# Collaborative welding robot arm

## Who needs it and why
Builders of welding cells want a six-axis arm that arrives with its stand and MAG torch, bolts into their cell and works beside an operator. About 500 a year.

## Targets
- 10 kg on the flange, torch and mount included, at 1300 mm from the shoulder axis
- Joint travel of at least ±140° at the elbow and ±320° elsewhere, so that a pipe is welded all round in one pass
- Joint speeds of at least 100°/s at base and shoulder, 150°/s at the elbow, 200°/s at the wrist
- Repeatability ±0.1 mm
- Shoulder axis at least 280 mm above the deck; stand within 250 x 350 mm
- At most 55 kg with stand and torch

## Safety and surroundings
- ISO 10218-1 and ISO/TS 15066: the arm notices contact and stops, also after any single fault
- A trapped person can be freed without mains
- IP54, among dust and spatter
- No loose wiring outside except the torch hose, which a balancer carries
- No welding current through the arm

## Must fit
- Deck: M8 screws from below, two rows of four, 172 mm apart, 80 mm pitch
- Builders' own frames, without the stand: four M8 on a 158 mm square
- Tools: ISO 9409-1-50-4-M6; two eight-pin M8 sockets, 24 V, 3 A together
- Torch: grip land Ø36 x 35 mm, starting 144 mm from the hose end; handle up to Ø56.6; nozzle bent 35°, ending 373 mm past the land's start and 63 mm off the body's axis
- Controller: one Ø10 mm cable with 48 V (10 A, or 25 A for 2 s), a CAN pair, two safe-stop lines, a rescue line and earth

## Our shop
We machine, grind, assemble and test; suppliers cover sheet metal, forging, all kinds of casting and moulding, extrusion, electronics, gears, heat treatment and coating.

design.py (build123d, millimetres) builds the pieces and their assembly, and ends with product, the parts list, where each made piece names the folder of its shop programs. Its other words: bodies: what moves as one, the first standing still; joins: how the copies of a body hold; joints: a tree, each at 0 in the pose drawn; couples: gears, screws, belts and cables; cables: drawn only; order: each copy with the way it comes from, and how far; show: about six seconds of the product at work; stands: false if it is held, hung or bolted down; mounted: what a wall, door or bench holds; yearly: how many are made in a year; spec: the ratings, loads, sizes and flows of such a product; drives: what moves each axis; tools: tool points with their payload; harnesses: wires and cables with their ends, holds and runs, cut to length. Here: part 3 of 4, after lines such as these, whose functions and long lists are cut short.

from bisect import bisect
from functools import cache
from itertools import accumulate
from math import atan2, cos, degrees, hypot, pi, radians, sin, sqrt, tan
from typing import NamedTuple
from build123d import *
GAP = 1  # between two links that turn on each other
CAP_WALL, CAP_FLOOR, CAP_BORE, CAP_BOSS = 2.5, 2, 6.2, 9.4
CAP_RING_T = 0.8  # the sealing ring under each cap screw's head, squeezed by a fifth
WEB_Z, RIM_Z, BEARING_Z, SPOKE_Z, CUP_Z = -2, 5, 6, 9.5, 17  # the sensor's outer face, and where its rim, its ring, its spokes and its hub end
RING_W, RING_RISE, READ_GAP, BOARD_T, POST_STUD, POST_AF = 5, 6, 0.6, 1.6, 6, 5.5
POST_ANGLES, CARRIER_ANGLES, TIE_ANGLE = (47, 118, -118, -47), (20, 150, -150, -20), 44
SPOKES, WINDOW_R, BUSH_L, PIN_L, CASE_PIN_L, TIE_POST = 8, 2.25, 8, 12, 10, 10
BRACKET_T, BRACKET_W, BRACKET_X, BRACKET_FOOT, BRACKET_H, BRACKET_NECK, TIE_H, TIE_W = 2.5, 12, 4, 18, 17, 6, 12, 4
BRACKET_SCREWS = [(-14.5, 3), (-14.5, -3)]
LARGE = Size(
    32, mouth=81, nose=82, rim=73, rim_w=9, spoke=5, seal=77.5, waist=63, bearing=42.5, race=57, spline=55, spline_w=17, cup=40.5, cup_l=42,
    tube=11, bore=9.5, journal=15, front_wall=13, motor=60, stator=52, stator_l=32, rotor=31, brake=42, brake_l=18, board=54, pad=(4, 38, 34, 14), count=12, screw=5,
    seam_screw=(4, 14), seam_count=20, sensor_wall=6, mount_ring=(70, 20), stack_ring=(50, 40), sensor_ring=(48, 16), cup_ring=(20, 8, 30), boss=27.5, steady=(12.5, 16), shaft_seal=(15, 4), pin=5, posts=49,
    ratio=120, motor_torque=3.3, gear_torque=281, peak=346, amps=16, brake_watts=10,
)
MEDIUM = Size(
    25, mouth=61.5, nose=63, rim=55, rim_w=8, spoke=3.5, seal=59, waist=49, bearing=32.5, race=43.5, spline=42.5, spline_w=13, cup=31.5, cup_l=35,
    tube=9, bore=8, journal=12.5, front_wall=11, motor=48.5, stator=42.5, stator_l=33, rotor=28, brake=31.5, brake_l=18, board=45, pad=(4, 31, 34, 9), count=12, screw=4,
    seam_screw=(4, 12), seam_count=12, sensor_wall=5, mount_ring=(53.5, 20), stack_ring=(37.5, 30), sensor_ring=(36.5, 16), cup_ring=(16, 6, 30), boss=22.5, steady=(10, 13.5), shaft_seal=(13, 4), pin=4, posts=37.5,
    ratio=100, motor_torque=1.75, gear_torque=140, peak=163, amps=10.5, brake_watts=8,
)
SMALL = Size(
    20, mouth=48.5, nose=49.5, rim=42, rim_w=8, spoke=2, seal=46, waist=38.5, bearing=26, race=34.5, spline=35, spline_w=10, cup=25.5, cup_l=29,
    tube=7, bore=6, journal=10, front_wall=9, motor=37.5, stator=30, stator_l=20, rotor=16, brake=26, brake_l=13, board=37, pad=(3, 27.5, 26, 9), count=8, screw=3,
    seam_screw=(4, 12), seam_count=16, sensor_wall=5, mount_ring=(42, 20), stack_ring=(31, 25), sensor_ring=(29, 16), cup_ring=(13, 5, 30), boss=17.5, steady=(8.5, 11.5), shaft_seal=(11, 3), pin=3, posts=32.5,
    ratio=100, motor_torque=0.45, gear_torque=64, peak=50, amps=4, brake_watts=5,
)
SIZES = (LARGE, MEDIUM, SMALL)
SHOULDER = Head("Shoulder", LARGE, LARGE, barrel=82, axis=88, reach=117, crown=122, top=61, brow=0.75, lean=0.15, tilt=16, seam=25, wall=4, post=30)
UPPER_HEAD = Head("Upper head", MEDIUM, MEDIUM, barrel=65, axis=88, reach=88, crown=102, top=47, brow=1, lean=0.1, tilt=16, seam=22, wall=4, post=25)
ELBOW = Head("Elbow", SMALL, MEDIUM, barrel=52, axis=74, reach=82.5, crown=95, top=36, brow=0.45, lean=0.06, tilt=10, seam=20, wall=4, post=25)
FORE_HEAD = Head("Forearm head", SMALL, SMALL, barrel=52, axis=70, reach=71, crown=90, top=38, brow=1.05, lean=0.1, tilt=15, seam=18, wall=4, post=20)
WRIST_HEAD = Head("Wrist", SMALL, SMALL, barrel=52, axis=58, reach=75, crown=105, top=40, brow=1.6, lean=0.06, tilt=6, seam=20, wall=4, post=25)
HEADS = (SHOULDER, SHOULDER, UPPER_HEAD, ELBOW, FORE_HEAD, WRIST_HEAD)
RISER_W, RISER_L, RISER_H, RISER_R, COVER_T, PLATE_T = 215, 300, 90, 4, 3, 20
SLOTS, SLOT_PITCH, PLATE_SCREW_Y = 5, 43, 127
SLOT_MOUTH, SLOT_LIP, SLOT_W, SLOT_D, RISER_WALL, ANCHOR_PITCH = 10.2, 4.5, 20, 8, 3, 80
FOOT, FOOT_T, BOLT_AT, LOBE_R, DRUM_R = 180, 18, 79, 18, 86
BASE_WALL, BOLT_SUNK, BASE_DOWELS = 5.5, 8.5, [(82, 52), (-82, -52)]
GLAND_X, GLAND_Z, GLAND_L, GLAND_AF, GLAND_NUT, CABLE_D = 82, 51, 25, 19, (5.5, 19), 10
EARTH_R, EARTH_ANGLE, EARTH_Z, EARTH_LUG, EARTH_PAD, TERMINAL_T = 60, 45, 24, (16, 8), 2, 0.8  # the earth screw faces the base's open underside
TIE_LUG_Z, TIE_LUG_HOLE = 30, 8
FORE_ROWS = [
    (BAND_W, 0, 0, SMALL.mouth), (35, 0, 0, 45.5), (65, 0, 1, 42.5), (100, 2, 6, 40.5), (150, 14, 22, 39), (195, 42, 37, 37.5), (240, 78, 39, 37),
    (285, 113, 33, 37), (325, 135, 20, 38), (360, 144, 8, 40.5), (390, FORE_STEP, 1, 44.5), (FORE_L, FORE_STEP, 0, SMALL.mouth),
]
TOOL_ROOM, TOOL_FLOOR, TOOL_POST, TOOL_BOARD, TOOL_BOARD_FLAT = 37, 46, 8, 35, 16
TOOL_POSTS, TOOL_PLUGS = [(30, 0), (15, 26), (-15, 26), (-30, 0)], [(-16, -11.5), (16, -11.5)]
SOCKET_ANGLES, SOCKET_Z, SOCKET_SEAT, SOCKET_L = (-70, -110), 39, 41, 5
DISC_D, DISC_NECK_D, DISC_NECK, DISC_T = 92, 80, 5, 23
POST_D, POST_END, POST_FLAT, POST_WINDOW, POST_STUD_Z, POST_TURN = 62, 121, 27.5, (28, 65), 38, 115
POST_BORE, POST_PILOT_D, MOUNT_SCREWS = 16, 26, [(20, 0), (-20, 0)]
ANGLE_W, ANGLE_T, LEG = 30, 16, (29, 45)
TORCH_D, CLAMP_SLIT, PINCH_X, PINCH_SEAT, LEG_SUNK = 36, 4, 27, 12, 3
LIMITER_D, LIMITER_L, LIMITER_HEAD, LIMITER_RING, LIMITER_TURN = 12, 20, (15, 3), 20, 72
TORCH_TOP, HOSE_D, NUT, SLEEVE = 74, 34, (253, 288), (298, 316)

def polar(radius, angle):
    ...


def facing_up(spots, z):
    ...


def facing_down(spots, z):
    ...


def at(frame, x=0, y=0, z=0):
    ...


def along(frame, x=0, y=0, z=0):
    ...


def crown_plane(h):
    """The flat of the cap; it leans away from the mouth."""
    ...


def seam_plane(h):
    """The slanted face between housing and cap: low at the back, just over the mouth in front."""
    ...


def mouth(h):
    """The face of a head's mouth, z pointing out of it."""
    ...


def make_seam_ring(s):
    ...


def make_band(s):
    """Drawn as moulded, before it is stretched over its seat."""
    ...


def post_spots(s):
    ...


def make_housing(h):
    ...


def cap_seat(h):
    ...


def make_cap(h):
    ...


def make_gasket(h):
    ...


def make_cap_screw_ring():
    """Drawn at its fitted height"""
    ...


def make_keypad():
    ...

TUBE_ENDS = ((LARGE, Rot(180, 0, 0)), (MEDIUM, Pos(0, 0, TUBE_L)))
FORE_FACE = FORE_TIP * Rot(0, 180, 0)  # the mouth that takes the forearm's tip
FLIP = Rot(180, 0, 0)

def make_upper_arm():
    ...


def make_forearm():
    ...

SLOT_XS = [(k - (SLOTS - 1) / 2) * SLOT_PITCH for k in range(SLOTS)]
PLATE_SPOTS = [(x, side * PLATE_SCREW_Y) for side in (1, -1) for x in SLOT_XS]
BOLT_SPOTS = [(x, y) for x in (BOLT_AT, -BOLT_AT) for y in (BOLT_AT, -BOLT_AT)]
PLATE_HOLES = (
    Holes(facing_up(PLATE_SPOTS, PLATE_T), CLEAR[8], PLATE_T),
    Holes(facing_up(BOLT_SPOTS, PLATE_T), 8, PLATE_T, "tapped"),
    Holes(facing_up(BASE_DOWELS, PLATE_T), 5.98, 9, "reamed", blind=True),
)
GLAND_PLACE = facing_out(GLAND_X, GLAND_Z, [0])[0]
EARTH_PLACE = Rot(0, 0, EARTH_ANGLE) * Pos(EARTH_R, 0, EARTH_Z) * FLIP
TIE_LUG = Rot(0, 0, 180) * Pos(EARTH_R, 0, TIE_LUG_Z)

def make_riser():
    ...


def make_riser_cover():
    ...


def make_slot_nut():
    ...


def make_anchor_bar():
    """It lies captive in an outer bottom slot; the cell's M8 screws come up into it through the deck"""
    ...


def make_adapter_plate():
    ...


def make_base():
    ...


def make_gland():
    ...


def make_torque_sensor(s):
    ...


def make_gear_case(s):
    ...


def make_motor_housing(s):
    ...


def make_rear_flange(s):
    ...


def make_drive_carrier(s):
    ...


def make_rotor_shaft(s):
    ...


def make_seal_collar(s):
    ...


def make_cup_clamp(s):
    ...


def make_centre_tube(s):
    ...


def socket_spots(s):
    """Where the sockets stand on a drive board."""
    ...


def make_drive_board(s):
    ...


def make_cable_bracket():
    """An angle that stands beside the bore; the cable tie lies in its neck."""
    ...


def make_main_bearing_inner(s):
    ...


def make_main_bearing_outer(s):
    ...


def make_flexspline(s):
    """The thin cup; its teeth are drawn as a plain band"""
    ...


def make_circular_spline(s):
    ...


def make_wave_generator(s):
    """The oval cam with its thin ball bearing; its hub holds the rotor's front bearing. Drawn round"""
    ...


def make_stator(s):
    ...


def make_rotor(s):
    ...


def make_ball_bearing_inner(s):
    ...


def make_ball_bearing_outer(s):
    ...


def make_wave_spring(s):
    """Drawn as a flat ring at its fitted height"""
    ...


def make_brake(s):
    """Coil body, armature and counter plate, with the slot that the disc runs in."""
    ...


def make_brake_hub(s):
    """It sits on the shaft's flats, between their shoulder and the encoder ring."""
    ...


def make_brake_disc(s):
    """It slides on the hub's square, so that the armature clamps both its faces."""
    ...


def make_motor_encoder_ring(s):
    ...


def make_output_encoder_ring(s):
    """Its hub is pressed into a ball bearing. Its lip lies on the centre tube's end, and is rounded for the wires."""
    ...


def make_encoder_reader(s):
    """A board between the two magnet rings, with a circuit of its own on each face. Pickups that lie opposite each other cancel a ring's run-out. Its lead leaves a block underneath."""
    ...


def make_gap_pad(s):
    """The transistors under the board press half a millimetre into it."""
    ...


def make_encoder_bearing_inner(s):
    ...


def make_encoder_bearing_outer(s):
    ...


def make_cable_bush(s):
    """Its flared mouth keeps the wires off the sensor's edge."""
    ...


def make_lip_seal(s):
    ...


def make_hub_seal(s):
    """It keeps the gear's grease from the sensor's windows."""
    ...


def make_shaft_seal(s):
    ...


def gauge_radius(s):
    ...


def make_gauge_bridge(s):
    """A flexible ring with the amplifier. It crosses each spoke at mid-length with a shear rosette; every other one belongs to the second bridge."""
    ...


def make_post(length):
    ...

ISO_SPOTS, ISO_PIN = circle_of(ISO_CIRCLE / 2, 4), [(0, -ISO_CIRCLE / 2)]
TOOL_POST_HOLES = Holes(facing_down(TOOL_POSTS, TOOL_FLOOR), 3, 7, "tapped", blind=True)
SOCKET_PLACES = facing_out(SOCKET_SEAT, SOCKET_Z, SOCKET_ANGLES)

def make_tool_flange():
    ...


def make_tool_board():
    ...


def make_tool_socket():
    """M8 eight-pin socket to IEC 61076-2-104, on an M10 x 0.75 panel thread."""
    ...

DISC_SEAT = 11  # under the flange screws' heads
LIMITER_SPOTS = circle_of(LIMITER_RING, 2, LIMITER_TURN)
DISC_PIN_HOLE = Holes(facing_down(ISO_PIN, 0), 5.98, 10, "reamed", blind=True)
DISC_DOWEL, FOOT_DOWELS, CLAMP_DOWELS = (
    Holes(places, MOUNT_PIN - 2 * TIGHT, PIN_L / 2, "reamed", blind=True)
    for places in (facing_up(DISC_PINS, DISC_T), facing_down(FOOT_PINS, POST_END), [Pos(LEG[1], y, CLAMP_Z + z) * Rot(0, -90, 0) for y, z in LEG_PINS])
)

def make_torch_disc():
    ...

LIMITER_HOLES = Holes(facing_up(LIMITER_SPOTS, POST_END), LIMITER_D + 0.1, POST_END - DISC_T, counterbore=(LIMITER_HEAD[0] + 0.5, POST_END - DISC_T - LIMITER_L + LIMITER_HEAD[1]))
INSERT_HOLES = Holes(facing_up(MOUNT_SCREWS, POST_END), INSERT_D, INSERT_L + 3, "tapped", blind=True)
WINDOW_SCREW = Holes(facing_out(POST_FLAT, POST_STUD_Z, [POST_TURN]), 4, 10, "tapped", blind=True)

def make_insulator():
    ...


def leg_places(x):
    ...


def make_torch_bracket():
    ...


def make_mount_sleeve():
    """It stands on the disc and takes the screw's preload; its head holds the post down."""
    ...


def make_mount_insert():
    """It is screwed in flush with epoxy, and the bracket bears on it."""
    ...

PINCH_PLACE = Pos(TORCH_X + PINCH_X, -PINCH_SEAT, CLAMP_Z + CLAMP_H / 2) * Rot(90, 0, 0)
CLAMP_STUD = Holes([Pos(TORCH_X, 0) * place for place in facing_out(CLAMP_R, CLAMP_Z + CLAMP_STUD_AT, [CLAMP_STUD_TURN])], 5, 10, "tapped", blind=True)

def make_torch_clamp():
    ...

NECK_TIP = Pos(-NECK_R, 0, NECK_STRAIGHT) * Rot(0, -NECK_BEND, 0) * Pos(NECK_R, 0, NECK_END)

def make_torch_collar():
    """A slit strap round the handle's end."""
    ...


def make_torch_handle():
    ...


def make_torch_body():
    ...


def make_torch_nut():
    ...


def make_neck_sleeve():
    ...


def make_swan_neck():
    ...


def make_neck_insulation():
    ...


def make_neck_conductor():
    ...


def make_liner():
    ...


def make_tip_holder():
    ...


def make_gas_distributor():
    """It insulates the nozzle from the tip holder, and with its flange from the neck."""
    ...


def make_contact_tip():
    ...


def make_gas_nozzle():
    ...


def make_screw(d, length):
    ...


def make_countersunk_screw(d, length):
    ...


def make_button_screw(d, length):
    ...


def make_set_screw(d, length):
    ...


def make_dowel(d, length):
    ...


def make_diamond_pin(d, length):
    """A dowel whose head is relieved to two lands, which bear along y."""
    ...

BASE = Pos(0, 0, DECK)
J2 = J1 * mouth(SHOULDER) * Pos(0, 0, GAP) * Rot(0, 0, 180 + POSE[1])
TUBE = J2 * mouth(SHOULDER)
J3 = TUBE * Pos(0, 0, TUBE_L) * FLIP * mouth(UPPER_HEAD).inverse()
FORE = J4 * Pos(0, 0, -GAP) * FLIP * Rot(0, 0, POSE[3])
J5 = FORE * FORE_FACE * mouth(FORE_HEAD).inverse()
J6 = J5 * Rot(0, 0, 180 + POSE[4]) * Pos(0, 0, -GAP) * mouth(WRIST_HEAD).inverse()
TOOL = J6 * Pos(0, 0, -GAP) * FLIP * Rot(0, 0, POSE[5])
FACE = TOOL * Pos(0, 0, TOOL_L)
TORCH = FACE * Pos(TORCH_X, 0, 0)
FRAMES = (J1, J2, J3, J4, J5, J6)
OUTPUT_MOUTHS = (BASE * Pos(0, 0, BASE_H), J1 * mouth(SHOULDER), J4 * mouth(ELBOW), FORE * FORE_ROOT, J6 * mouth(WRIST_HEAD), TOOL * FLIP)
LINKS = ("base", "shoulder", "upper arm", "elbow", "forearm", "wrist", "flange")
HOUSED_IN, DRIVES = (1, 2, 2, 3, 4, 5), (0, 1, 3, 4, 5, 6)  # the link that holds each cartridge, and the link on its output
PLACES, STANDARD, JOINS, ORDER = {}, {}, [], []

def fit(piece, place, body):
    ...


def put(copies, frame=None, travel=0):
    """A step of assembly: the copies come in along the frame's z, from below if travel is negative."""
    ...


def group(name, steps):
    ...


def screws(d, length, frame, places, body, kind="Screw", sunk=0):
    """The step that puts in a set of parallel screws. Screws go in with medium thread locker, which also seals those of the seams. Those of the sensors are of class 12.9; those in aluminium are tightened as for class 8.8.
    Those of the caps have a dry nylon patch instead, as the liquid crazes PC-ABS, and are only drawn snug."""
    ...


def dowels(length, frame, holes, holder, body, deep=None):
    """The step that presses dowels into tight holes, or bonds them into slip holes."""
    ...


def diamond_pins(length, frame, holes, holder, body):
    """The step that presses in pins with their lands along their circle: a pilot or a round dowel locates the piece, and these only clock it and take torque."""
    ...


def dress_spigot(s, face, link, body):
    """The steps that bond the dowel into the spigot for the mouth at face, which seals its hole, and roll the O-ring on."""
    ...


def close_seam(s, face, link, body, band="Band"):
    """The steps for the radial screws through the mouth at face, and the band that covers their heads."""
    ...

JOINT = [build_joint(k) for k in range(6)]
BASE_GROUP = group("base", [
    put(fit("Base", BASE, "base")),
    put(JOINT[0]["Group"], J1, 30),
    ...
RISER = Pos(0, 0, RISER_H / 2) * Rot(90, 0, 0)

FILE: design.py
ORDER += [put(fit("Riser", RISER, "base")), put([fit("Anchor bar", Pos(x, 0, SLOT_LIP) * FLIP, "base") for x in (SLOT_XS[0], SLOT_XS[-1])], RISER, RISER_L)]
for side in (1, -1):
    nuts = [fit("Slot nut", Pos(x, -side * PLATE_SCREW_Y, RISER_H - SLOT_LIP), "base") for x in SLOT_XS]
    cover = fit("Riser cover", RISER * Pos(0, 0, side * (RISER_L - COVER_T) / 2 - COVER_T / 2), "base")
    ORDER += [put(nuts, RISER, side * 40), put(cover, RISER, side * 10)]
    JOINS.append([cover, "Riser-1", "glue"])
ORDER += [
    put(fit("Adapter plate", Pos(0, 0, RISER_H), "base"), BASE, 20),
    screws(8, 30, BASE, facing_up(PLATE_SPOTS, 0), "base", "Button screw"),
    *(pin(16, Pos(0, 0, RISER_H), PLATE_HOLES[2]._replace(places=[place]), "Adapter plate-1", "base") for pin, place in zip((dowels, diamond_pins), PLATE_HOLES[2].places)),
    put(BASE_GROUP, BASE, 20),  # on a bead of sealant that runs under the foot, inside the bolts
]
for x, y in BOLT_SPOTS:  # these come in from the side, under the first head's mouth
    ORDER.append(put(screws(8, 25, BASE, [Pos(x, y, FOOT_T - BOLT_SUNK)], "base")["put"]) | {"path": [[0, 0, 40], [x, 0, 0]]})

# the tool flange, built aside
TOOL_BOARD_PLACE = TOOL * Pos(0, 0, TOOL_FLOOR - TOOL_POST) * Rot(0, 180, 0)
TOOL_BRACKET = fit("Cable bracket", TOOL_BOARD_PLACE * Pos(0, 0, BOARD_T), "flange")
TOOL_BOARD_GROUP = group("tool board", [
    put(fit("Tool board", TOOL_BOARD_PLACE, "flange")), put(TOOL_BRACKET, TOOL_BOARD_PLACE, 20), screws(2, 4, TOOL_BOARD_PLACE, facing_down(BRACKET_SCREWS, 0), "flange"),
])
TOOL_GROUP = group("tool flange", [
    put(fit("Tool flange", TOOL, "flange")),
    *(put(fit("Tool socket", TOOL * place, "flange"), TOOL * place, 12) for place in SOCKET_PLACES),
    put([fit(f"Post {TOOL_POST}", TOOL * place, "flange") for place in TOOL_POST_HOLES.places], TOOL, -55),
    put(TOOL_BOARD_GROUP, TOOL, -45),
    screws(3, 6, TOOL_BOARD_PLACE, facing_up(TOOL_POSTS, BOARD_T), "flange"),
])

# the arm, from the base outward
TUBE_GROUP = group("upper arm tube", [put(fit("Upper arm", TUBE, "upper arm")), *(step for s, end in TUBE_ENDS for step in dress_spigot(s, TUBE * end * FLIP, "Upper arm-1", "upper arm"))])
FORE_GROUP = group("forearm tube", [put(fit("Forearm", FORE, "forearm")), *dress_spigot(SMALL, FORE * FORE_FACE, "Forearm-1", "forearm")])
ORDER += [
    put(JOINT[1]["Group"], J2, 30), *close_seam(LARGE, OUTPUT_MOUTHS[1], JOINT[0]["Housing"], "shoulder"),
    put(TUBE_GROUP, TUBE, 30), *close_seam(LARGE, TUBE, JOINT[1]["Housing"], "upper arm"),
    put(JOINT[2]["Group"], TUBE, 30), *close_seam(MEDIUM, J3 * mouth(UPPER_HEAD), JOINT[2]["Housing"], "upper arm"),
    put(JOINT[3]["Group"], J3, -30), *close_seam(MEDIUM, OUTPUT_MOUTHS[2], JOINT[3]["Housing"], "elbow"),
    put(FORE_GROUP, FORE, 30), *close_seam(SMALL, OUTPUT_MOUTHS[3], "Forearm-1", "forearm"),
    put(JOINT[4]["Group"], FORE, 30), *close_seam(SMALL, J5 * mouth(FORE_HEAD), JOINT[4]["Housing"], "forearm"),
    put(JOINT[5]["Group"], J5, -30), *close_seam(SMALL, OUTPUT_MOUTHS[4], JOINT[5]["Housing"], "wrist"),
    put(TOOL_GROUP, TOOL, 30), *close_seam(SMALL, OUTPUT_MOUTHS[5], "Tool flange-1", "flange"),
]

# gaskets and caps
KEYPAD = J6 * crown_plane(WRIST_HEAD).location
for head, frame, link, joint in zip(HEADS, FRAMES, HOUSED_IN, JOINT):
    cap = fit(f"{head.name} cap", frame, LINKS[link])
    if head is WRIST_HEAD:
        JOINS.append(["Keypad-1", cap, "glue"])
        cap = group("keypad cap", [put(cap), put(fit("Keypad", KEYPAD, "wrist"), KEYPAD, 10)])
    gasket = fit(f"{head.name} gasket", frame * seam_plane(head).location, LINKS[link])
    JOINS.append([gasket, joint["Housing"], "glue"])  # self-adhesive on this side
    rings = [fit("Cap screw ring", frame * place, LINKS[link]) for place in facing_up(post_spots(head.size), cap_seat(head) + CAP_FLOOR)]
    ORDER += [
        put(gasket, frame, 90),
        put(cap, frame, 90),
        # each ring comes on its screw
        *(
            put(group(f"cap screw {seal.split('-')[1]}", [put(screw), put(seal, frame, -12)]), frame, 60)
            for screw, seal in zip(screws(3, 8, frame, facing_up(post_spots(head.size), cap_seat(head) + CAP_FLOOR + CAP_RING_T), LINKS[link])["put"], rings)
        ),
    ]

# torch mount and torch
NOZZLE = TORCH * NECK_TIP
DISC_GROUP = group("torch disc", [put(fit("Torch disc", FACE, "flange")), diamond_pins(16, FACE, DISC_PIN_HOLE, "Torch disc-1", "flange"), dowels(PIN_L, FACE, DISC_DOWEL, "Torch disc-1", "flange")])
LIMITERS = [fit("Mount sleeve", FACE * place, "flange") for place in facing_up(LIMITER_SPOTS, DISC_T)]
POST_GROUP = group("insulating post", [put(fit("Insulator", FACE, "flange")), put(LIMITERS, FACE, POST_END), put([fit("Mount insert", FACE * place, "flange") for place in INSERT_HOLES.places], FACE, 30)])
JOINS += [[limiter, "Insulator-1", "glue"] for limiter in LIMITERS]
ANGLE_GROUP = group("torch bracket", [put(fit("Torch bracket", FACE, "flange")), dowels(PIN_L, FACE, FOOT_DOWELS, "Torch bracket-1", "flange")])
CLAMP_GROUP = group("torch clamp", [put(fit("Torch clamp", FACE, "flange")), dowels(PIN_L, FACE, CLAMP_DOWELS, "Torch clamp-1", "flange"), screws(5, 8, FACE, CLAMP_STUD.places, "flange", "Button screw")])

ORDER += [
    put(DISC_GROUP, FACE, 15),
    screws(6, 20, FACE, facing_up(ISO_SPOTS, DISC_SEAT), "flange"),
    put(POST_GROUP, FACE, 10),
    screws(6, 30, FACE, facing_up(LIMITER_SPOTS, DISC_T + LIMITER_L), "flange", sunk=LIMITER_HOLES.counterbore[1]),
    screws(4, 8, FACE, WINDOW_SCREW.places, "flange", "Button screw"),
    put(ANGLE_GROUP, FACE, 10),
    screws(6, 30, FACE, facing_up(MOUNT_SCREWS, POST_END + ANGLE_T), "flange"),
    put(CLAMP_GROUP, FACE * Rot(0, 90, 0), 10),
    screws(5, 20, FACE, leg_places(LEG[0] + LEG_SUNK), "flange", sunk=LEG_SUNK),
    put([fit(piece, TORCH, "flange") for piece in ("Torch collar", "Torch handle", "Torch body")], TORCH, -70),
    screws(6, 25, FACE, [PINCH_PLACE], "flange"),
    put([fit(piece, TORCH, "flange") for piece in ("Torch nut", "Neck sleeve", "Swan neck", "Neck insulation", "Neck conductor", "Liner")] + [fit(piece, NOZZLE, "flange") for piece in ("Tip holder", "Gas distributor", "Contact tip", "Gas nozzle")], TORCH, 30),
]
JOINS += [["Torch clamp-1", "Torch body-1", "clamp"], ["Neck sleeve-1", "Swan neck-1", "press"]]
JOINS += [["Tip holder-1", "Neck conductor-1", "solder"], ["Gas distributor-1", "Tip holder-1", "press"], ["Gas nozzle-1", "Gas distributor-1", "press"]]

# ---------------------------------------------------------------- wiring
PHASES, BUS_AMPS = ("U", "V", "W"), (10, 10, 5)
ENCODER_NETS = ["+3V3", "GND", "CLOCK_A", "ANGLE_A", "+3V3_B", "GND", "CLOCK_B", "ANGLE_B"]  # the motor's ring on channel A, the output's on channel B
GAUGE_NETS = ["+3V3", "TORQUE_A", "GND", "GND", "TORQUE_B", "+3V3_B"]
TOOL_BUS_NETS = ["+48V", "CANH", "STO1", "GND", "CANL", None]
WIRE_AMPS, WRIST_AMPS, TOOL_AMPS = 5, 3.5, 1.8  # in each 48 V wire: as far as J5, on to J6, and on to the tool board
FREE_AMPS = 0.5  # the processors of all six drives, and one brake
MOTOR_WIRES = ("AWG16", "AWG18", "AWG20")
BUS_KEY = "only a board's two bus sockets can be alike; these lie in parallel, so either will do"
THREADED = {"fitted_in_place": True}  # the crimped contacts are threaded first, and then pushed into their housing
CABLE_WAY = [[246, 0, 8], [227, 0, 64], [191, 0, 118], [146, 0, 150]]
BASE_PLUG = BASE * Pos(0, -40, TIE_LUG_Z)
# free lengths; those of a cartridge by its size
LEAD_LENGTHS = {
    "motor": (135, 125, 110), "heat": (100, 90, 85), "brake": (65, 65, 65), "encoder": (75, 60, 55), "foil": (65, 50, 36), "gauge": (225, 210, 168),
    "centre": (43, 41, 39), "torque": (42, 40, 39), "side": (75, 75, 70),
}
BUS_LENGTHS = {
    "cable": 240, "earth": 90, "cable tail": 75, "base tail": 70, "base": 295, "shoulder": 295, "upper arm": 645, "elbow": 245, "forearm": 710, "forearm tail": 43,
    "wrist": 230, "flange": 175, "flange tail": 18, "socket": 45, "keypad": 92,
}


def bus_nets(s):
    """Micro-Fit, two rows; the larger drives take two pins for each pole."""
    poles = 1 if s is SMALL else 2
    return ["+48V"] * poles + ["CANH", "STO1", None] + ["GND"] * poles + ["CANL", "STO2", "FREE"]


def socket_nets(s):
    """The sockets of a drive board, J1 onward, with their nets by pin."""
    centre = ["WRIST_48V", *bus_nets(SMALL)[1:]] if s is MEDIUM else bus_nets(s)
    sockets = {"centre": centre, "side": bus_nets(s), "motor": list(PHASES) * (1 if s is SMALL else 2), "brake": ["AUX", "BRAKE"], "encoder": ENCODER_NETS, "gauge": GAUGE_NETS}
    sockets["heat"] = ["WINDING", "GND"]
    return sockets | ({"keypad": ["+3V3", "GND", "KEYS"]} if s is SMALL else {})


def tool_nets(k):
    """The pins of flange socket k."""
    return [f"IN{2 * k + 1}", f"OUT{2 * k + 1}", f"OUT{2 * k + 2}", "RS485_A", f"+24V_{k + 1}", "RS485_B", f"IN{2 * k + 2}", "GND"]


COLOURS = {"+48V": "red", "+24V_1": "red", "+24V_2": "red", "+3V3": "red", "AUX": "red", "GND": "black", "U": "brown", "V": "blue", "W": "grey", "CANH": "yellow", "CANL": "green", "STO1": "orange", "STO2": "violet", "FREE": "white", "+3V3_B": "orange"}
SIGNAL_COLOURS = ("white", "brown", "green", "yellow", "grey", "pink", "blue", "violet")


def colour(net, k):
    return COLOURS.get(net) or SIGNAL_COLOURS[k]


def plug(k, socket):
    return {"board": JOINT[k]["Drive board"], "ref": f"J{list(socket_nets(HEADS[k].size)).index(socket) + 1}"}


def lead_end(copy, frame, spot, out, row, pitch):
    return {"on": copy, "by": "lead", "at": at(frame, *spot), "out": along(frame, *out), "row": along(frame, *row), "pitch": pitch}


def lead_wires(nets, size, amps=0.1, start="unit", end="plug"):
    """One wire for each pin of the plug; the two wires of a motor phase leave the winding together."""
    return [[net, f"{start}.{(nets.index(net) if net in PHASES else k) + 1}", f"{end}.{k + 1}", f"{size} {colour(net, k)}", amps] for k, net in enumerate(nets)]


def lead(name, after, unit, socket, length, points, wires):
    """The leads that a unit comes with, crimped into their plug."""
    return {"name": name, "after": after, "ends": {"unit": unit, "plug": socket}, "runs": [["unit", length, *points, "plug"]], "wires": wires}


def arch(k, start, socket, height):
    """The top of a loop from a place at the board's edge or bore to one of its sockets."""
    s = HEADS[k].size
    return at(FRAMES[k], *((a + b) / 2 for a, b in zip(start, socket_spots(s)[socket])), s.board_top + height)


def cartridge_leads(k):
    """The leads of motor, winding thermistor, brake and encoders come up through the notch at the back."""
    s, frame, c = HEADS[k].size, FRAMES[k], JOINT[k]
    nets, notch, rim, winding = socket_nets(s), -s.brake - 5, -sqrt(s.brake**2 - 8**2), s.stator_z + s.stator_l
    sizes = {
        "motor": (f"{MOTOR_WIRES[SIZES.index(s)]} PTFE", s.amps * 3 / len(nets["motor"])), "heat": ("AWG26 PTFE", 0.01),
        "brake": ("AWG26 PTFE", round(s.brake_watts / 48, 2)), "encoder": ("AWG30 PTFE", 0.1),
    }
    for name, unit, y, height in (
        ("motor", lead_end(c["Stator"], frame, (3.5 - s.stator, -1.5, winding), (0, 0, 1), (0, 1, 0), 2), -1.5, 25 if s is SMALL else 30),
        ("heat", lead_end(c["Stator"], frame, (3.5 - s.stator, 4, winding), (0, 0, 1), (1, 0, 0), 1), 4, 15),
        ("brake", lead_end(c["Brake"], frame, (rim, 8, s.brake_top - 4), (-1, 0, 0), (0, 0, 1), 1.3), 8, 15),
        ("encoder", lead_end(c["Encoder reader"], frame, (2 - s.reader, -5, s.reader_z - 1.5), (-1, 0, 0), (0, 1, 0), 0.8), -7, 14),
    ):
        points = [at(frame, notch, y, s.board_top), arch(k, (notch, y), name, height)]
        yield lead(f"J{k + 1} {name}", c["Cap posts"][0], unit, plug(k, name) | (THREADED if name == "motor" else {}), LEAD_LENGTHS[name][SIZES.index(s)], points, lead_wires(nets[name], *sizes[name]))


def bus_wire(net, amps):
    """Size and current of a bus wire. All are of the fine-stranded, thin-walled kind that is made for torsion."""
    power = net in ("+48V", "GND")
    return f"{'AWG20' if power else 'AWG26'} PTFE flex {'twisted pair ' * net.startswith('CAN')}{COLOURS[net]}", amps if power else FREE_AMPS if net == "FREE" else 0.1


def bus_wires(start, start_nets, end_nets, amps):
    pins = lambda nets, net: [k + 1 for k, name in enumerate(nets) if name == net]
    return [[net, f"{start}.{a}", f"centre.{b}", *bus_wire(net, amps)] for net in dict.fromkeys(filter(None, end_nets)) for a, b in zip(pins(start_nets, net), pins(end_nets, net))]


def gauge_lead(k):
    """The torque sensor's lead is tied to a post on the sensor, so that no twist reaches the foil, and again beyond the centre tube. It gets its housing after threading."""
    s, frame, c = HEADS[k].size, FRAMES[k], JOINT[k]
    out, length, post = OUTPUT_MOUTHS[k] * Pos(0, 0, GAP), lambda name: LEAD_LENGTHS[name][SIZES.index(s)], 4 - s.sensor_ring[0]
    ends = {"unit": lead_end(c["Gauge bridge"], out, (-gauge_radius(s), -3.5, WEB_Z - 2), (0, -1, 0), (1, 0, 0), 0.8), "plug": plug(k, "gauge") | THREADED}
    holds = {
        "post": {"tie": c["Tie post"], "at": at(out, 0, post, WEB_Z - TIE_POST + 2), "along": along(out, z=-1)},
        "bracket": {"tie": c["Cable bracket"], "at": at(frame, 1 - BRACKET_X, -3, s.board_top + TIE_H - 5), "along": along(frame, z=1)},
    }
    run = ["unit", length("foil"), at(out, *polar(gauge_radius(s), 230), WEB_Z - 2), "post"]
    run += [length("gauge"), at(out, 0, post / 2 - 2, WEB_Z - TIE_POST - 7), at(out, 0, 2.5 - s.bore, WEB_Z), at(out, 0, 2.5 - s.bore, s.brake_z), "bracket"]
    run += [length("torque"), arch(k, (0, 0), "gauge", 21), "plug"]
    return {"name": f"J{k + 1} gauge", "after": c["Hub screws"][0], "ends": ends, "holds": holds, "runs": [run], "wires": lead_wires(socket_nets(s)["gauge"], "AWG30 PTFE flex", 0.02)}


def bus_section(k, after, ends, holds, runs, wires):
    """The bus through joint k twists along the centre tube. It is tied on each side of the joint, and gets its housing after threading. The last of the runs goes on through the tube."""
    s, frame = HEADS[k].size, FRAMES[k]
    ends["centre"] = plug(k, "centre") | THREADED | {"keyed": BUS_KEY}
    holds["bracket"] = {"tie": JOINT[k]["Cable bracket"], "at": at(frame, -1, 0, s.board_top + TIE_H), "along": along(frame, z=1)}
    runs[-1] += [at(frame, z=WEB_Z - 4), at(frame, z=s.motor_z), "bracket"]
    runs.append(["bracket", LEAD_LENGTHS["centre"][SIZES.index(s)], arch(k, (0, 0), "centre", 27), "centre"])
    return {"name": f"J{k + 1} bus", "after": after, "ends": ends, "holds": holds, "runs": runs, "wires": wires}


def side_tail(k, name):
    """From the side socket of board k over its edge to a tie in the carrier's wall: end, hold and run. In the low forearm head the tie is on a post above the board."""
    s, frame, c = HEADS[k].size, FRAMES[k], JOINT[k]
    edge, lean = polar(s.board + 4, 38), (0, 0)
    if HEADS[k] is FORE_HEAD:
        lean = polar(-0.35, 30)
        mount, spot, way = c["Cap posts"][0], (*polar(s.posts + 4.5, 43), s.board_top + 8), [BUS_LENGTHS["forearm tail"], at(frame, *polar(s.posts, 22), s.board_top + 24)]
    else:
        mount, spot = c["Drive carrier"], (*polar(s.carrier + 3, TIE_ANGLE), s.brake_top + 3)
        way = [LEAD_LENGTHS["side"][SIZES.index(s)], arch(k, edge, "side", 24), at(frame, *edge, s.board_top)]
    return {name: plug(k, "side") | {"keyed": BUS_KEY}}, {f"{name} tie": {"tie": mount, "at": at(frame, *spot), "along": along(frame, *lean, 1)}}, [name, *way, f"{name} tie"]


def mouth_way(k):
    """From the tie down beside the motor to the middle of the mouth."""
    h, s = HEADS[k], HEADS[k].size
    return [at(FRAMES[k], *polar(s.motor + 6, 28), (s.brake_z + h.axis) / 2 + 4), at(FRAMES[k], h.reach - 18, 0, h.axis)]


def onward(k, other, length, amps, way=()):
    """Joint k's bus, from the side socket of the head on its output. Along a way of its own it runs in a braid."""
    (end, hold, run), nets = side_tail(other, "side"), bus_nets(HEADS[other].size)
    harness = bus_section(k, JOINT[max(k, other)]["Group"], end, hold, [run, ["side tie", length, *mouth_way(other), *way]], bus_wires("side", nets, nets, amps))
    if HEADS[k].size is MEDIUM:
        harness["wires"][0][0] += ">WRIST_48V"
    if way:
        harness["runs"][1] = {"via": harness["runs"][1], "cover": "braid"}
    return harness


def base_plug(way, mate):
    return {"by": "Micro-Fit 2x5", "at": at(BASE_PLUG), "out": along(BASE_PLUG, x=way), "row": along(BASE_PLUG, y=1), "mates": mate}


def arm_cable():
    """From the controller through the metal gland, which also clamps its screen. Its earth core ends under a screw that faces down, and the others in a plug, so that it can be changed from underneath once the base is off its plate."""
    gland, earth, nets = BASE * GLAND_PLACE, BASE * EARTH_PLACE, bus_nets(LARGE)
    ends = {"controller": {"by": "open", "at": CABLE_WAY[0], "out": [-0.2, 0, 1]}, "strip": {"by": "strip", "at": at(gland, z=-25), "along": along(gland, z=-1)}, "plug": base_plug(1, "J1 bus.base") | THREADED}
    ends["earth"] = {"on": "Base-1", "by": "ring M5", "at": at(earth), "out": along(earth, x=-1), "row": along(earth, z=1)}
    holds = {"gland": {"by": "Gland-1", "at": at(gland, z=15), "along": along(gland, z=-1)}}
    runs = [["strip", BUS_LENGTHS["earth"], at(earth, -36, -6, -10), "earth"], ["controller", BUS_LENGTHS["cable"], *CABLE_WAY[1:], "gland", 40, "strip", BUS_LENGTHS["cable tail"], "plug"]]
    size = lambda net: (f"{COLOURS[net]} 0.5 mm2", WIRE_AMPS) if net in ("+48V", "GND") else (f"{COLOURS[net]} 0.14 mm2", bus_wire(net, 0)[1])
    cores = list(enumerate(((pin, net) for pin, net in enumerate(nets, 1) if net), 1))
    last = str(len(cores) + 1)
    cable = {"kind": f"{last}x0.5 screened cable", "d": CABLE_D, "from": "controller", "to": "strip", "cores": [*([net, str(k), str(k), *size(net)] for k, (_, net) in cores), ["PE", last, last, "green-yellow 1.5 mm2"]]}
    wires = [*([net, f"strip.{k}", f"plug.{pin}", *size(net)] for k, (pin, net) in cores), ["PE", f"strip.{last}", "earth.1", "1.5 mm2 green-yellow"]]
    return {"name": "Arm cable", "after": "Gland-1", "ends": ends, "holds": holds, "runs": runs, "wires": wires, "cables": [cable]}


def base_bus():
    nets, lug = bus_nets(LARGE), BASE * TIE_LUG
    holds = {"lug": {"tie": "Base-1", "at": at(lug, -EARTH_LUG[0] / 2 - 3, 0, -EARTH_LUG[1] / 2), "along": along(BASE, y=1)}}
    runs = [["base", BUS_LENGTHS["base tail"], "lug"], ["lug", BUS_LENGTHS["base"], at(BASE, -25, 22, GLAND_Z)]]
    return bus_section(0, JOINT[0]["Group"], {"base": base_plug(-1, "Arm cable.plug")}, holds, runs, bus_wires("base", nets, nets, WIRE_AMPS))


def upper_arm_bus():
    (lower, lower_tie, down), (upper, upper_tie, up) = side_tail(1, "side"), side_tail(2, "centre")
    run = {"via": ["side tie", BUS_LENGTHS["upper arm"], *mouth_way(1), *mouth_way(2)[::-1], "centre tie"], "cover": "braid"}
    return {"name": "Upper arm bus", "after": JOINT[2]["Group"], "ends": lower | upper, "holds": lower_tie | upper_tie, "runs": [down, run, up], "wires": bus_wires("side", bus_nets(LARGE), bus_nets(MEDIUM), WIRE_AMPS)}


def flange_bus():
    holds = {"tool tie": {"tie": TOOL_BRACKET, "at": at(TOOL_BOARD_PLACE, -1.5, 0, BOARD_T + TIE_H), "along": along(TOOL_BOARD_PLACE, z=1), "after": TOOL_BRACKET}}
    runs = [["tool", BUS_LENGTHS["flange tail"], "tool tie"], ["tool tie", BUS_LENGTHS["flange"]]]
    return bus_section(5, TOOL_GROUP, {"tool": {"board": "Tool board-1", "ref": "J1", "after": TOOL_BRACKET}}, holds, runs, bus_wires("tool", TOOL_BUS_NETS, bus_nets(SMALL), TOOL_AMPS))


def tool_lead(k):
    place, (x, y) = TOOL * SOCKET_PLACES[k], TOOL_PLUGS[k]
    unit = lead_end(f"Tool socket-{k + 1}", place, (0, 0, -SOCKET_L), (0, 0, -1), (0, 1, 0), 0.9)
    wires = [[*wire[:4], 1.5 if wire[0].startswith(("+24V", "GND")) else 0.1] for wire in lead_wires(tool_nets(k), "AWG26 PTFE")]
    return lead(f"Flange socket {k + 1}", "Tool board-1", unit, THREADED | {"board": "Tool board-1", "ref": f"J{k + 2}", "keyed": "numbered sleeves; both have the same pin order, so a swap harms nothing"}, BUS_LENGTHS["socket"], [at(TOOL_BOARD_PLACE, 0.8 * x, y - 8, 18)], wires)


# The controller stands in a cabinet of its own; the arm cable ends open toward it.
# +48V: from the controller, whose electronic breaker passes 10 A (25 A for 2 s) and opens at once on a short, and whose chopper takes the braking energy. Each drive board's bridge feeds its motor (16, 10.5 or 4 A) by the motor lead.
# WRIST_48V: behind a slow 6.3 A fuse on the board of J3, for the single pair of AWG20 wires to J4, J5, J6 and the tool board.
# CANH, CANL: a twisted pair, in the arm cable too; it is listed wire by wire.
# AUX: 48 V behind a 1 A fuse on each drive board, from +48V or from FREE through a diode each, for its brake (10, 8 or 5 W, switched to ground, by the brake lead) and its two 3.3 V converters.
# +3V3: 1 A on each board, for channel A: the drive's processor and CAN port, the motor encoder (encoder lead), one torque bridge (gauge lead, in the centre tube), the thermistors of bridge and winding (heat lead) and, on J6, the keypad.
# +3V3_B: 1 A on each board, for channel B: the monitor's processor and CAN port, the output encoder and the other torque bridge, by wires of their own in the same two leads.
#   Each channel checks torque, speed and position, compares them with the other's and reports to the controller, which opens the stop lines if they differ or one falls silent.
#   Either channel alone blocks all six gates within microseconds and closes the brake, and so does the loss of its supply.
# STO1, STO2: 48 V, limited to 0.5 A, from the two channels of the controller's safety relay. The stop button has the drives brake the arm, and the relay opens both lines when it stands, or after 0.5 s.
#   Either line alone, opened or broken, cuts every brake's coil at once and the gate drivers 0.07 to 0.3 s later, when the brakes hold.
# FREE: 48 V, limited to 1 A, from a battery in the controller through its rescue key switch, which first opens both stop lines. It frees a trapped person without drive power or mains:
#   with the arm propped, a joint's brake opens for as long as its key on the pendant is held (both channels watch its speed), or, needing no processor, the button on its board under the cap.
# +24V: 3 A, made on the tool board behind its own 3 A fuse; each flange socket has a 1.5 A fuse, and the four outputs share one of 0.5 A.
HARNESSES = [
    *(harness for k in range(6) for harness in (*cartridge_leads(k), gauge_lead(k))),
    arm_cable(),
    base_bus(),
    onward(1, 0, BUS_LENGTHS["shoulder"], WIRE_AMPS),
    upper_arm_bus(),
    onward(2, 3, BUS_LENGTHS["elbow"], WIRE_AMPS),
    onward(3, 4, BUS_LENGTHS["forearm"], WIRE_AMPS, [at(FORE, x, 0, z) for z, x, _, _ in FORE_ROWS[-3::-2]]),
    onward(4, 5, BUS_LENGTHS["wrist"], WRIST_AMPS),
    flange_bus(),
    tool_lead(0),
    tool_lead(1),
    lead(
        "Keypad", "Wrist gasket-1", lead_end("Keypad-1", KEYPAD, (0, 0, 0), (0, 0, -1), (1, 0, 0), 1), plug(5, "keypad"), BUS_LENGTHS["keypad"],
        [at(J6, -16, -8, SMALL.board_top + 32), at(J6, -6, -22, SMALL.board_top + 26)], lead_wires(socket_nets(SMALL)["keypad"], "AWG30 silicone", 0.01),
    ),
]

# The torch's hose package is bought with it and brings welding current, gas and wire. It hangs from a balancer of the cell, which is left out,
# and the welding program keeps the wrist within the hose's twist. It is drawn as one smooth cable with points fixed to the base
HOSE_WAY = [
    ("flange", at(TORCH, z=TORCH_TOP), along(TORCH, z=-1)), ("base", [-240, 90, 975], [1, 0.1, 0.4]), ("base", [120, 90, 943], [1, 0, -0.9]),
    ("base", [195, 85, 780], [0.2, -0.1, -1]), ("base", [350, -80, 17], [0.22, -0.1, -1]),
]


def copies(piece, shape):
    return [place * shape for place in PLACES[piece]]


if __name__ == "__main__":
    assembly = Compound(children=[
        *copies("Shoulder housing", make_housing(SHOULDER)),  # Shoulder housing
        *copies("Gear case 32", make_gear_case(LARGE)),  # Gear case 32
        *copies("Motor housing 32", make_motor_housing(LARGE)),  # Motor housing 32
        *copies("Rear flange 32", make_rear_flange(LARGE)),  # Rear flange 32
        *copies("Main bearing outer 32", make_main_bearing_outer(LARGE)),  # Main bearing outer 32
        *copies("Circular spline 32", make_circular_spline(LARGE)),  # Circular spline 32
        *copies("Stator 32", make_stator(LARGE)),  # Stator 32
        *copies("Brake 32", make_brake(LARGE)),  # Brake 32
        *copies("Drive carrier 32", make_drive_carrier(LARGE)),  # Drive carrier 32
        *copies("Encoder reader 32", make_encoder_reader(LARGE)),  # Encoder reader 32
        *copies("Gap pad 32", make_gap_pad(LARGE)),  # Gap pad 32
        *copies("Lip seal 32", make_lip_seal(LARGE)),  # Lip seal 32
        *copies("Rotor shaft 32", make_rotor_shaft(LARGE)),  # Rotor shaft 32
        *copies("Rotor 32", make_rotor(LARGE)),  # Rotor 32
        *copies("Wave generator 32", make_wave_generator(LARGE)),  # Wave generator 32
        *copies("Seal collar 32", make_seal_collar(LARGE)),  # Seal collar 32
        *copies("Shaft seal 32", make_shaft_seal(LARGE)),  # Shaft seal 32
        *copies("Brake hub 32", make_brake_hub(LARGE)),  # Brake hub 32
        *copies("Brake disc 32", make_brake_disc(LARGE)),  # Brake disc 32
        *copies("Motor encoder ring 32", make_motor_encoder_ring(LARGE)),  # Motor encoder ring 32
        *copies("Encoder bearing inner 32", make_encoder_bearing_inner(LARGE)),  # Encoder bearing inner 32
        *copies("Encoder bearing outer 32", make_encoder_bearing_outer(LARGE)),  # Encoder bearing outer 32
        *copies("Torque sensor 32", make_torque_sensor(LARGE)),  # Torque sensor 32
        *copies("Gauge bridge 32", make_gauge_bridge(LARGE)),  # Gauge bridge 32
        *copies("Cable bush 32", make_cable_bush(LARGE)),  # Cable bush 32
        *copies("Main bearing inner 32", make_main_bearing_inner(LARGE)),  # Main bearing inner 32
        *copies("Hub seal 32", make_hub_seal(LARGE)),  # Hub seal 32
        *copies("Flexspline 32", make_flexspline(LARGE)),  # Flexspline 32
        *copies("Cup clamp 32", make_cup_clamp(LARGE)),  # Cup clamp 32
        *copies("Centre tube 32", make_centre_tube(LARGE)),  # Centre tube 32
        *copies("Output encoder ring 32", make_output_encoder_ring(LARGE)),  # Output encoder ring 32
        *copies("Wave spring 32", make_wave_spring(LARGE)),  # Wave spring 32
        *copies("Drive board 32", make_drive_board(LARGE)),  # Drive board 32
        *copies("Cable bracket", make_cable_bracket()),  # Cable bracket
        *copies("Ball bearing inner 32", make_ball_bearing_inner(LARGE)),  # Ball bearing inner 32
        *copies("Ball bearing outer 32", make_ball_bearing_outer(LARGE)),  # Ball bearing outer 32
        *copies("Seam ring 32", make_seam_ring(LARGE)),  # Seam ring 32
        *copies("Upper head housing", make_housing(UPPER_HEAD)),  # Upper head housing
        *copies("Gear case 25", make_gear_case(MEDIUM)),  # Gear case 25
        *copies("Motor housing 25", make_motor_housing(MEDIUM)),  # Motor housing 25
        *copies("Rear flange 25", make_rear_flange(MEDIUM)),  # Rear flange 25
        *copies("Main bearing outer 25", make_main_bearing_outer(MEDIUM)),  # Main bearing outer 25
        *copies("Circular spline 25", make_circular_spline(MEDIUM)),  # Circular spline 25
        *copies("Stator 25", make_stator(MEDIUM)),  # Stator 25
        *copies("Brake 25", make_brake(MEDIUM)),  # Brake 25
        *copies("Drive carrier 25", make_drive_carrier(MEDIUM)),  # Drive carrier 25
        *copies("Encoder reader 25", make_encoder_reader(MEDIUM)),  # Encoder reader 25
        *copies("Gap pad 25", make_gap_pad(MEDIUM)),  # Gap pad 25
        *copies("Lip seal 25", make_lip_seal(MEDIUM)),  # Lip seal 25
        *copies("Rotor shaft 25", make_rotor_shaft(MEDIUM)),  # Rotor shaft 25
        *copies("Rotor 25", make_rotor(MEDIUM)),  # Rotor 25
        *copies("Wave generator 25", make_wave_generator(MEDIUM)),  # Wave generator 25
        *copies("Seal collar 25", make_seal_collar(MEDIUM)),  # Seal collar 25
        *copies("Shaft seal 25", make_shaft_seal(MEDIUM)),  # Shaft seal 25
        *copies("Brake hub 25", make_brake_hub(MEDIUM)),  # Brake hub 25
        *copies("Brake disc 25", make_brake_disc(MEDIUM)),  # Brake disc 25
        *copies("Motor encoder ring 25", make_motor_encoder_ring(MEDIUM)),  # Motor encoder ring 25
        *copies("Encoder bearing inner 25", make_encoder_bearing_inner(MEDIUM)),  # Encoder bearing inner 25
        *copies("Encoder bearing outer 25", make_encoder_bearing_outer(MEDIUM)),  # Encoder bearing outer 25
        *copies("Torque sensor 25", make_torque_sensor(MEDIUM)),  # Torque sensor 25
        *copies("Gauge bridge 25", make_gauge_bridge(MEDIUM)),  # Gauge bridge 25
        *copies("Cable bush 25", make_cable_bush(MEDIUM)),  # Cable bush 25
        *copies("Main bearing inner 25", make_main_bearing_inner(MEDIUM)),  # Main bearing inner 25
        *copies("Hub seal 25", make_hub_seal(MEDIUM)),  # Hub seal 25
        *copies("Flexspline 25", make_flexspline(MEDIUM)),  # Flexspline 25
        *copies("Cup clamp 25", make_cup_clamp(MEDIUM)),  # Cup clamp 25
        *copies("Centre tube 25", make_centre_tube(MEDIUM)),  # Centre tube 25
        *copies("Output encoder ring 25", make_output_encoder_ring(MEDIUM)),  # Output encoder ring 25
        *copies("Wave spring 25", make_wave_spring(MEDIUM)),  # Wave spring 25
        *copies("Drive board 25", make_drive_board(MEDIUM)),  # Drive board 25
        *copies("Ball bearing inner 25", make_ball_bearing_inner(MEDIUM)),  # Ball bearing inner 25
        *copies("Ball bearing outer 25", make_ball_bearing_outer(MEDIUM)),  # Ball bearing outer 25
        *copies("Seam ring 25", make_seam_ring(MEDIUM)),  # Seam ring 25
        *copies("Elbow housing", make_housing(ELBOW)),  # Elbow housing
        *copies("Gear case 20", make_gear_case(SMALL)),  # Gear case 20
        *copies("Motor housing 20", make_motor_housing(SMALL)),  # Motor housing 20
        *copies("Rear flange 20", make_rear_flange(SMALL)),  # Rear flange 20
        *copies("Main bearing outer 20", make_main_bearing_outer(SMALL)),  # Main bearing outer 20
        *copies("Circular spline 20", make_circular_spline(SMALL)),  # Circular spline 20
        *copies("Stator 20", make_stator(SMALL)),  # Stator 20
        *copies("Brake 20", make_brake(SMALL)),  # Brake 20
        *copies("Drive carrier 20", make_drive_carrier(SMALL)),  # Drive carrier 20
        *copies("Encoder reader 20", make_encoder_reader(SMALL)),  # Encoder reader 20
        *copies("Gap pad 20", make_gap_pad(SMALL)),  # Gap pad 20
        *copies("Lip seal 20", make_lip_seal(SMALL)),  # Lip seal 20
        *copies("Rotor shaft 20", make_rotor_shaft(SMALL)),  # Rotor shaft 20
        *copies("Rotor 20", make_rotor(SMALL)),  # Rotor 20
        *copies("Wave generator 20", make_wave_generator(SMALL)),  # Wave generator 20
        *copies("Seal collar 20", make_seal_collar(SMALL)),  # Seal collar 20
        *copies("Shaft seal 20", make_shaft_seal(SMALL)),  # Shaft seal 20
        *copies("Brake hub 20", make_brake_hub(SMALL)),  # Brake hub 20
        *copies("Brake disc 20", make_brake_disc(SMALL)),  # Brake disc 20
        *copies("Motor encoder ring 20", make_motor_encoder_ring(SMALL)),  # Motor encoder ring 20
        *copies("Encoder bearing inner 20", make_encoder_bearing_inner(SMALL)),  # Encoder bearing inner 20
        *copies("Encoder bearing outer 20", make_encoder_bearing_outer(SMALL)),  # Encoder bearing outer 20
        *copies("Torque sensor 20", make_torque_sensor(SMALL)),  # Torque sensor 20
        *copies("Gauge bridge 20", make_gauge_bridge(SMALL)),  # Gauge bridge 20
        *copies("Cable bush 20", make_cable_bush(SMALL)),  # Cable bush 20
        *copies("Main bearing inner 20", make_main_bearing_inner(SMALL)),  # Main bearing inner 20
        *copies("Hub seal 20", make_hub_seal(SMALL)),  # Hub seal 20
        *copies("Flexspline 20", make_flexspline(SMALL)),  # Flexspline 20
        *copies("Cup clamp 20", make_cup_clamp(SMALL)),  # Cup clamp 20
        *copies("Centre tube 20", make_centre_tube(SMALL)),  # Centre tube 20
        *copies("Output encoder ring 20", make_output_encoder_ring(SMALL)),  # Output encoder ring 20
        *copies("Wave spring 20", make_wave_spring(SMALL)),  # Wave spring 20
        *copies("Drive board 20", make_drive_board(SMALL)),  # Drive board 20
        *copies("Ball bearing inner 20", make_ball_bearing_inner(SMALL)),  # Ball bearing inner 20
        *copies("Ball bearing outer 20", make_ball_bearing_outer(SMALL)),  # Ball bearing outer 20
        *copies("Seam ring 20", make_seam_ring(SMALL)),  # Seam ring 20
        *copies("Forearm head housing", make_housing(FORE_HEAD)),  # Forearm head housing
        *copies("Wrist housing", make_housing(WRIST_HEAD)),  # Wrist housing
        *copies("Base", make_base()),  # Base
        *copies("Gland", make_gland()),  # Gland
        *copies("Base band 32", make_band(LARGE)),  # Base band 32
        *copies("Riser", make_riser()),  # Riser
        *copies("Anchor bar", make_anchor_bar()),  # Anchor bar
        *copies("Slot nut", make_slot_nut()),  # Slot nut
        *copies("Riser cover", make_riser_cover()),  # Riser cover
        *copies("Adapter plate", make_adapter_plate()),  # Adapter plate
        *copies("Tool board", make_tool_board()),  # Tool board
        *copies("Tool flange", make_tool_flange()),  # Tool flange
        *copies("Tool socket", make_tool_socket()),  # Tool socket
        *copies("Upper arm", make_upper_arm()),  # Upper arm
        *copies("Forearm", make_forearm()),  # Forearm
        *copies("Band 32", make_band(LARGE)),  # Band 32
        *copies("Band 25", make_band(MEDIUM)),  # Band 25
        *copies("Band 20", make_band(SMALL)),  # Band 20
        *copies("Shoulder cap", make_cap(SHOULDER)),  # Shoulder cap
        *copies("Shoulder gasket", make_gasket(SHOULDER)),  # Shoulder gasket
        *copies("Cap screw ring", make_cap_screw_ring()),  # Cap screw ring
        *copies("Upper head cap", make_cap(UPPER_HEAD)),  # Upper head cap
        *copies("Upper head gasket", make_gasket(UPPER_HEAD)),  # Upper head gasket
        *copies("Elbow cap", make_cap(ELBOW)),  # Elbow cap
        *copies("Elbow gasket", make_gasket(ELBOW)),  # Elbow gasket

        *copies("Forearm head cap", make_cap(FORE_HEAD)),  # Forearm head cap
        *copies("Forearm head gasket", make_gasket(FORE_HEAD)),  # Forearm head gasket
        *copies("Wrist cap", make_cap(WRIST_HEAD)),  # Wrist cap
        *copies("Keypad", make_keypad()),  # Keypad
        *copies("Wrist gasket", make_gasket(WRIST_HEAD)),  # Wrist gasket
        *copies("Torch disc", make_torch_disc()),  # Torch disc
        *copies("Torch bracket", make_torch_bracket()),  # Torch bracket
        *copies("Torch clamp", make_torch_clamp()),  # Torch clamp
        *copies("Insulator", make_insulator()),  # Insulator
        *copies("Mount sleeve", make_mount_sleeve()),  # Mount sleeve
        *copies("Mount insert", make_mount_insert()),  # Mount insert
        *copies("Torch collar", make_torch_collar()),  # Torch collar
        *copies("Torch handle", make_torch_handle()),  # Torch handle
        *copies("Torch body", make_torch_body()),  # Torch body
        *copies("Torch nut", make_torch_nut()),  # Torch nut
        *copies("Neck sleeve", make_neck_sleeve()),  # Neck sleeve
        *copies("Swan neck", make_swan_neck()),  # Swan neck
        *copies("Neck insulation", make_neck_insulation()),  # Neck insulation
        *copies("Neck conductor", make_neck_conductor()),  # Neck conductor
        *copies("Liner", make_liner()),  # Liner
        *copies("Tip holder", make_tip_holder()),  # Tip holder
        *copies("Gas distributor", make_gas_distributor()),  # Gas distributor
        *copies("Contact tip", make_contact_tip()),  # Contact tip
        *copies("Gas nozzle", make_gas_nozzle()),  # Gas nozzle
        *copies("Button screw M4x8", make_button_screw(4, 8)),  # Button screw M4x8
        *copies("Button screw M5x8", make_button_screw(5, 8)),  # Button screw M5x8
        *copies("Button screw M8x30", make_button_screw(8, 30)),  # Button screw M8x30
        *copies("Countersunk screw M4x12", make_countersunk_screw(4, 12)),  # Countersunk screw M4x12
        *copies("Countersunk screw M4x14", make_countersunk_screw(4, 14)),  # Countersunk screw M4x14
        *copies("Dowel 3x10", make_dowel(3, 10)),  # Dowel 3x10
        *copies("Dowel 3x12", make_dowel(3, 12)),  # Dowel 3x12
        *copies("Dowel 4x8", make_dowel(4, 8)),  # Dowel 4x8
        *copies("Dowel 4x10", make_dowel(4, 10)),  # Dowel 4x10
        *copies("Dowel 4x12", make_dowel(4, 12)),  # Dowel 4x12
        *copies("Dowel 5x10", make_dowel(5, 10)),  # Dowel 5x10
        *copies("Dowel 5x12", make_dowel(5, 12)),  # Dowel 5x12
        *copies("Dowel 6x16", make_dowel(6, 16)),  # Dowel 6x16
        *copies("Diamond pin 3x12", make_diamond_pin(3, 12)),  # Diamond pin 3x12
        *copies("Diamond pin 4x12", make_diamond_pin(4, 12)),  # Diamond pin 4x12
        *copies("Diamond pin 5x12", make_diamond_pin(5, 12)),  # Diamond pin 5x12
        *copies("Diamond pin 6x16", make_diamond_pin(6, 16)),  # Diamond pin 6x16
        *copies("Post 8", make_post(8)),  # Post 8
        *copies("Post 10", make_post(10)),  # Post 10
        *copies("Post 20", make_post(20)),  # Post 20
        *copies("Post 25", make_post(25)),  # Post 25
        *copies("Post 30", make_post(30)),  # Post 30
        *copies("Screw M2x4", make_screw(2, 4)),  # Screw M2x4
        *copies("Screw M2x6", make_screw(2, 6)),  # Screw M2x6
        *copies("Screw M3x6", make_screw(3, 6)),  # Screw M3x6
        *copies("Screw M3x8", make_screw(3, 8)),  # Screw M3x8
        *copies("Screw M3x10", make_screw(3, 10)),  # Screw M3x10
        *copies("Screw M3x16", make_screw(3, 16)),  # Screw M3x16
        *copies("Screw M3x20", make_screw(3, 20)),  # Screw M3x20
        *copies("Screw M3x25", make_screw(3, 25)),  # Screw M3x25
        *copies("Screw M3x30", make_screw(3, 30)),  # Screw M3x30
        *copies("Screw M3x35", make_screw(3, 35)),  # Screw M3x35
        *copies("Screw M4x16", make_screw(4, 16)),  # Screw M4x16
        *copies("Screw M4x20", make_screw(4, 20)),  # Screw M4x20
        *copies("Screw M4x30", make_screw(4, 30)),  # Screw M4x30
        *copies("Screw M5x10", make_screw(5, 10)),  # Screw M5x10
        *copies("Screw M5x16", make_screw(5, 16)),  # Screw M5x16
        *copies("Screw M5x20", make_screw(5, 20)),  # Screw M5x20
        *copies("Screw M5x30", make_screw(5, 30)),  # Screw M5x30
        *copies("Screw M5x40", make_screw(5, 40)),  # Screw M5x40
        *copies("Screw M6x20", make_screw(6, 20)),  # Screw M6x20
        *copies("Screw M6x25", make_screw(6, 25)),  # Screw M6x25
        *copies("Screw M6x30", make_screw(6, 30)),  # Screw M6x30
        *copies("Screw M8x25", make_screw(8, 25)),  # Screw M8x25
        *copies("Screw M8x30", make_screw(8, 30)),  # Screw M8x30
        *copies("Set screw M3x5", make_set_screw(3, 5)),  # Set screw M3x5
    ])

# ---------------------------------------------------------------- the product
BLUE, SILVER = "#434a60 paint", "#c3c4c2 paint"
CAST, BAR = "aluminium A356", "aluminium 6061-T6"  # the castings are heat treated to T6 before they are machined


def made(name, material, finish):
    return {name: {"folder": name.lower().replace(" ", "_"), "material": material, "finish": finish}}


def bought(what, material, finish, grams, **more):
    return {"bought": what, "material": material, "finish": finish, "grams": grams} | more
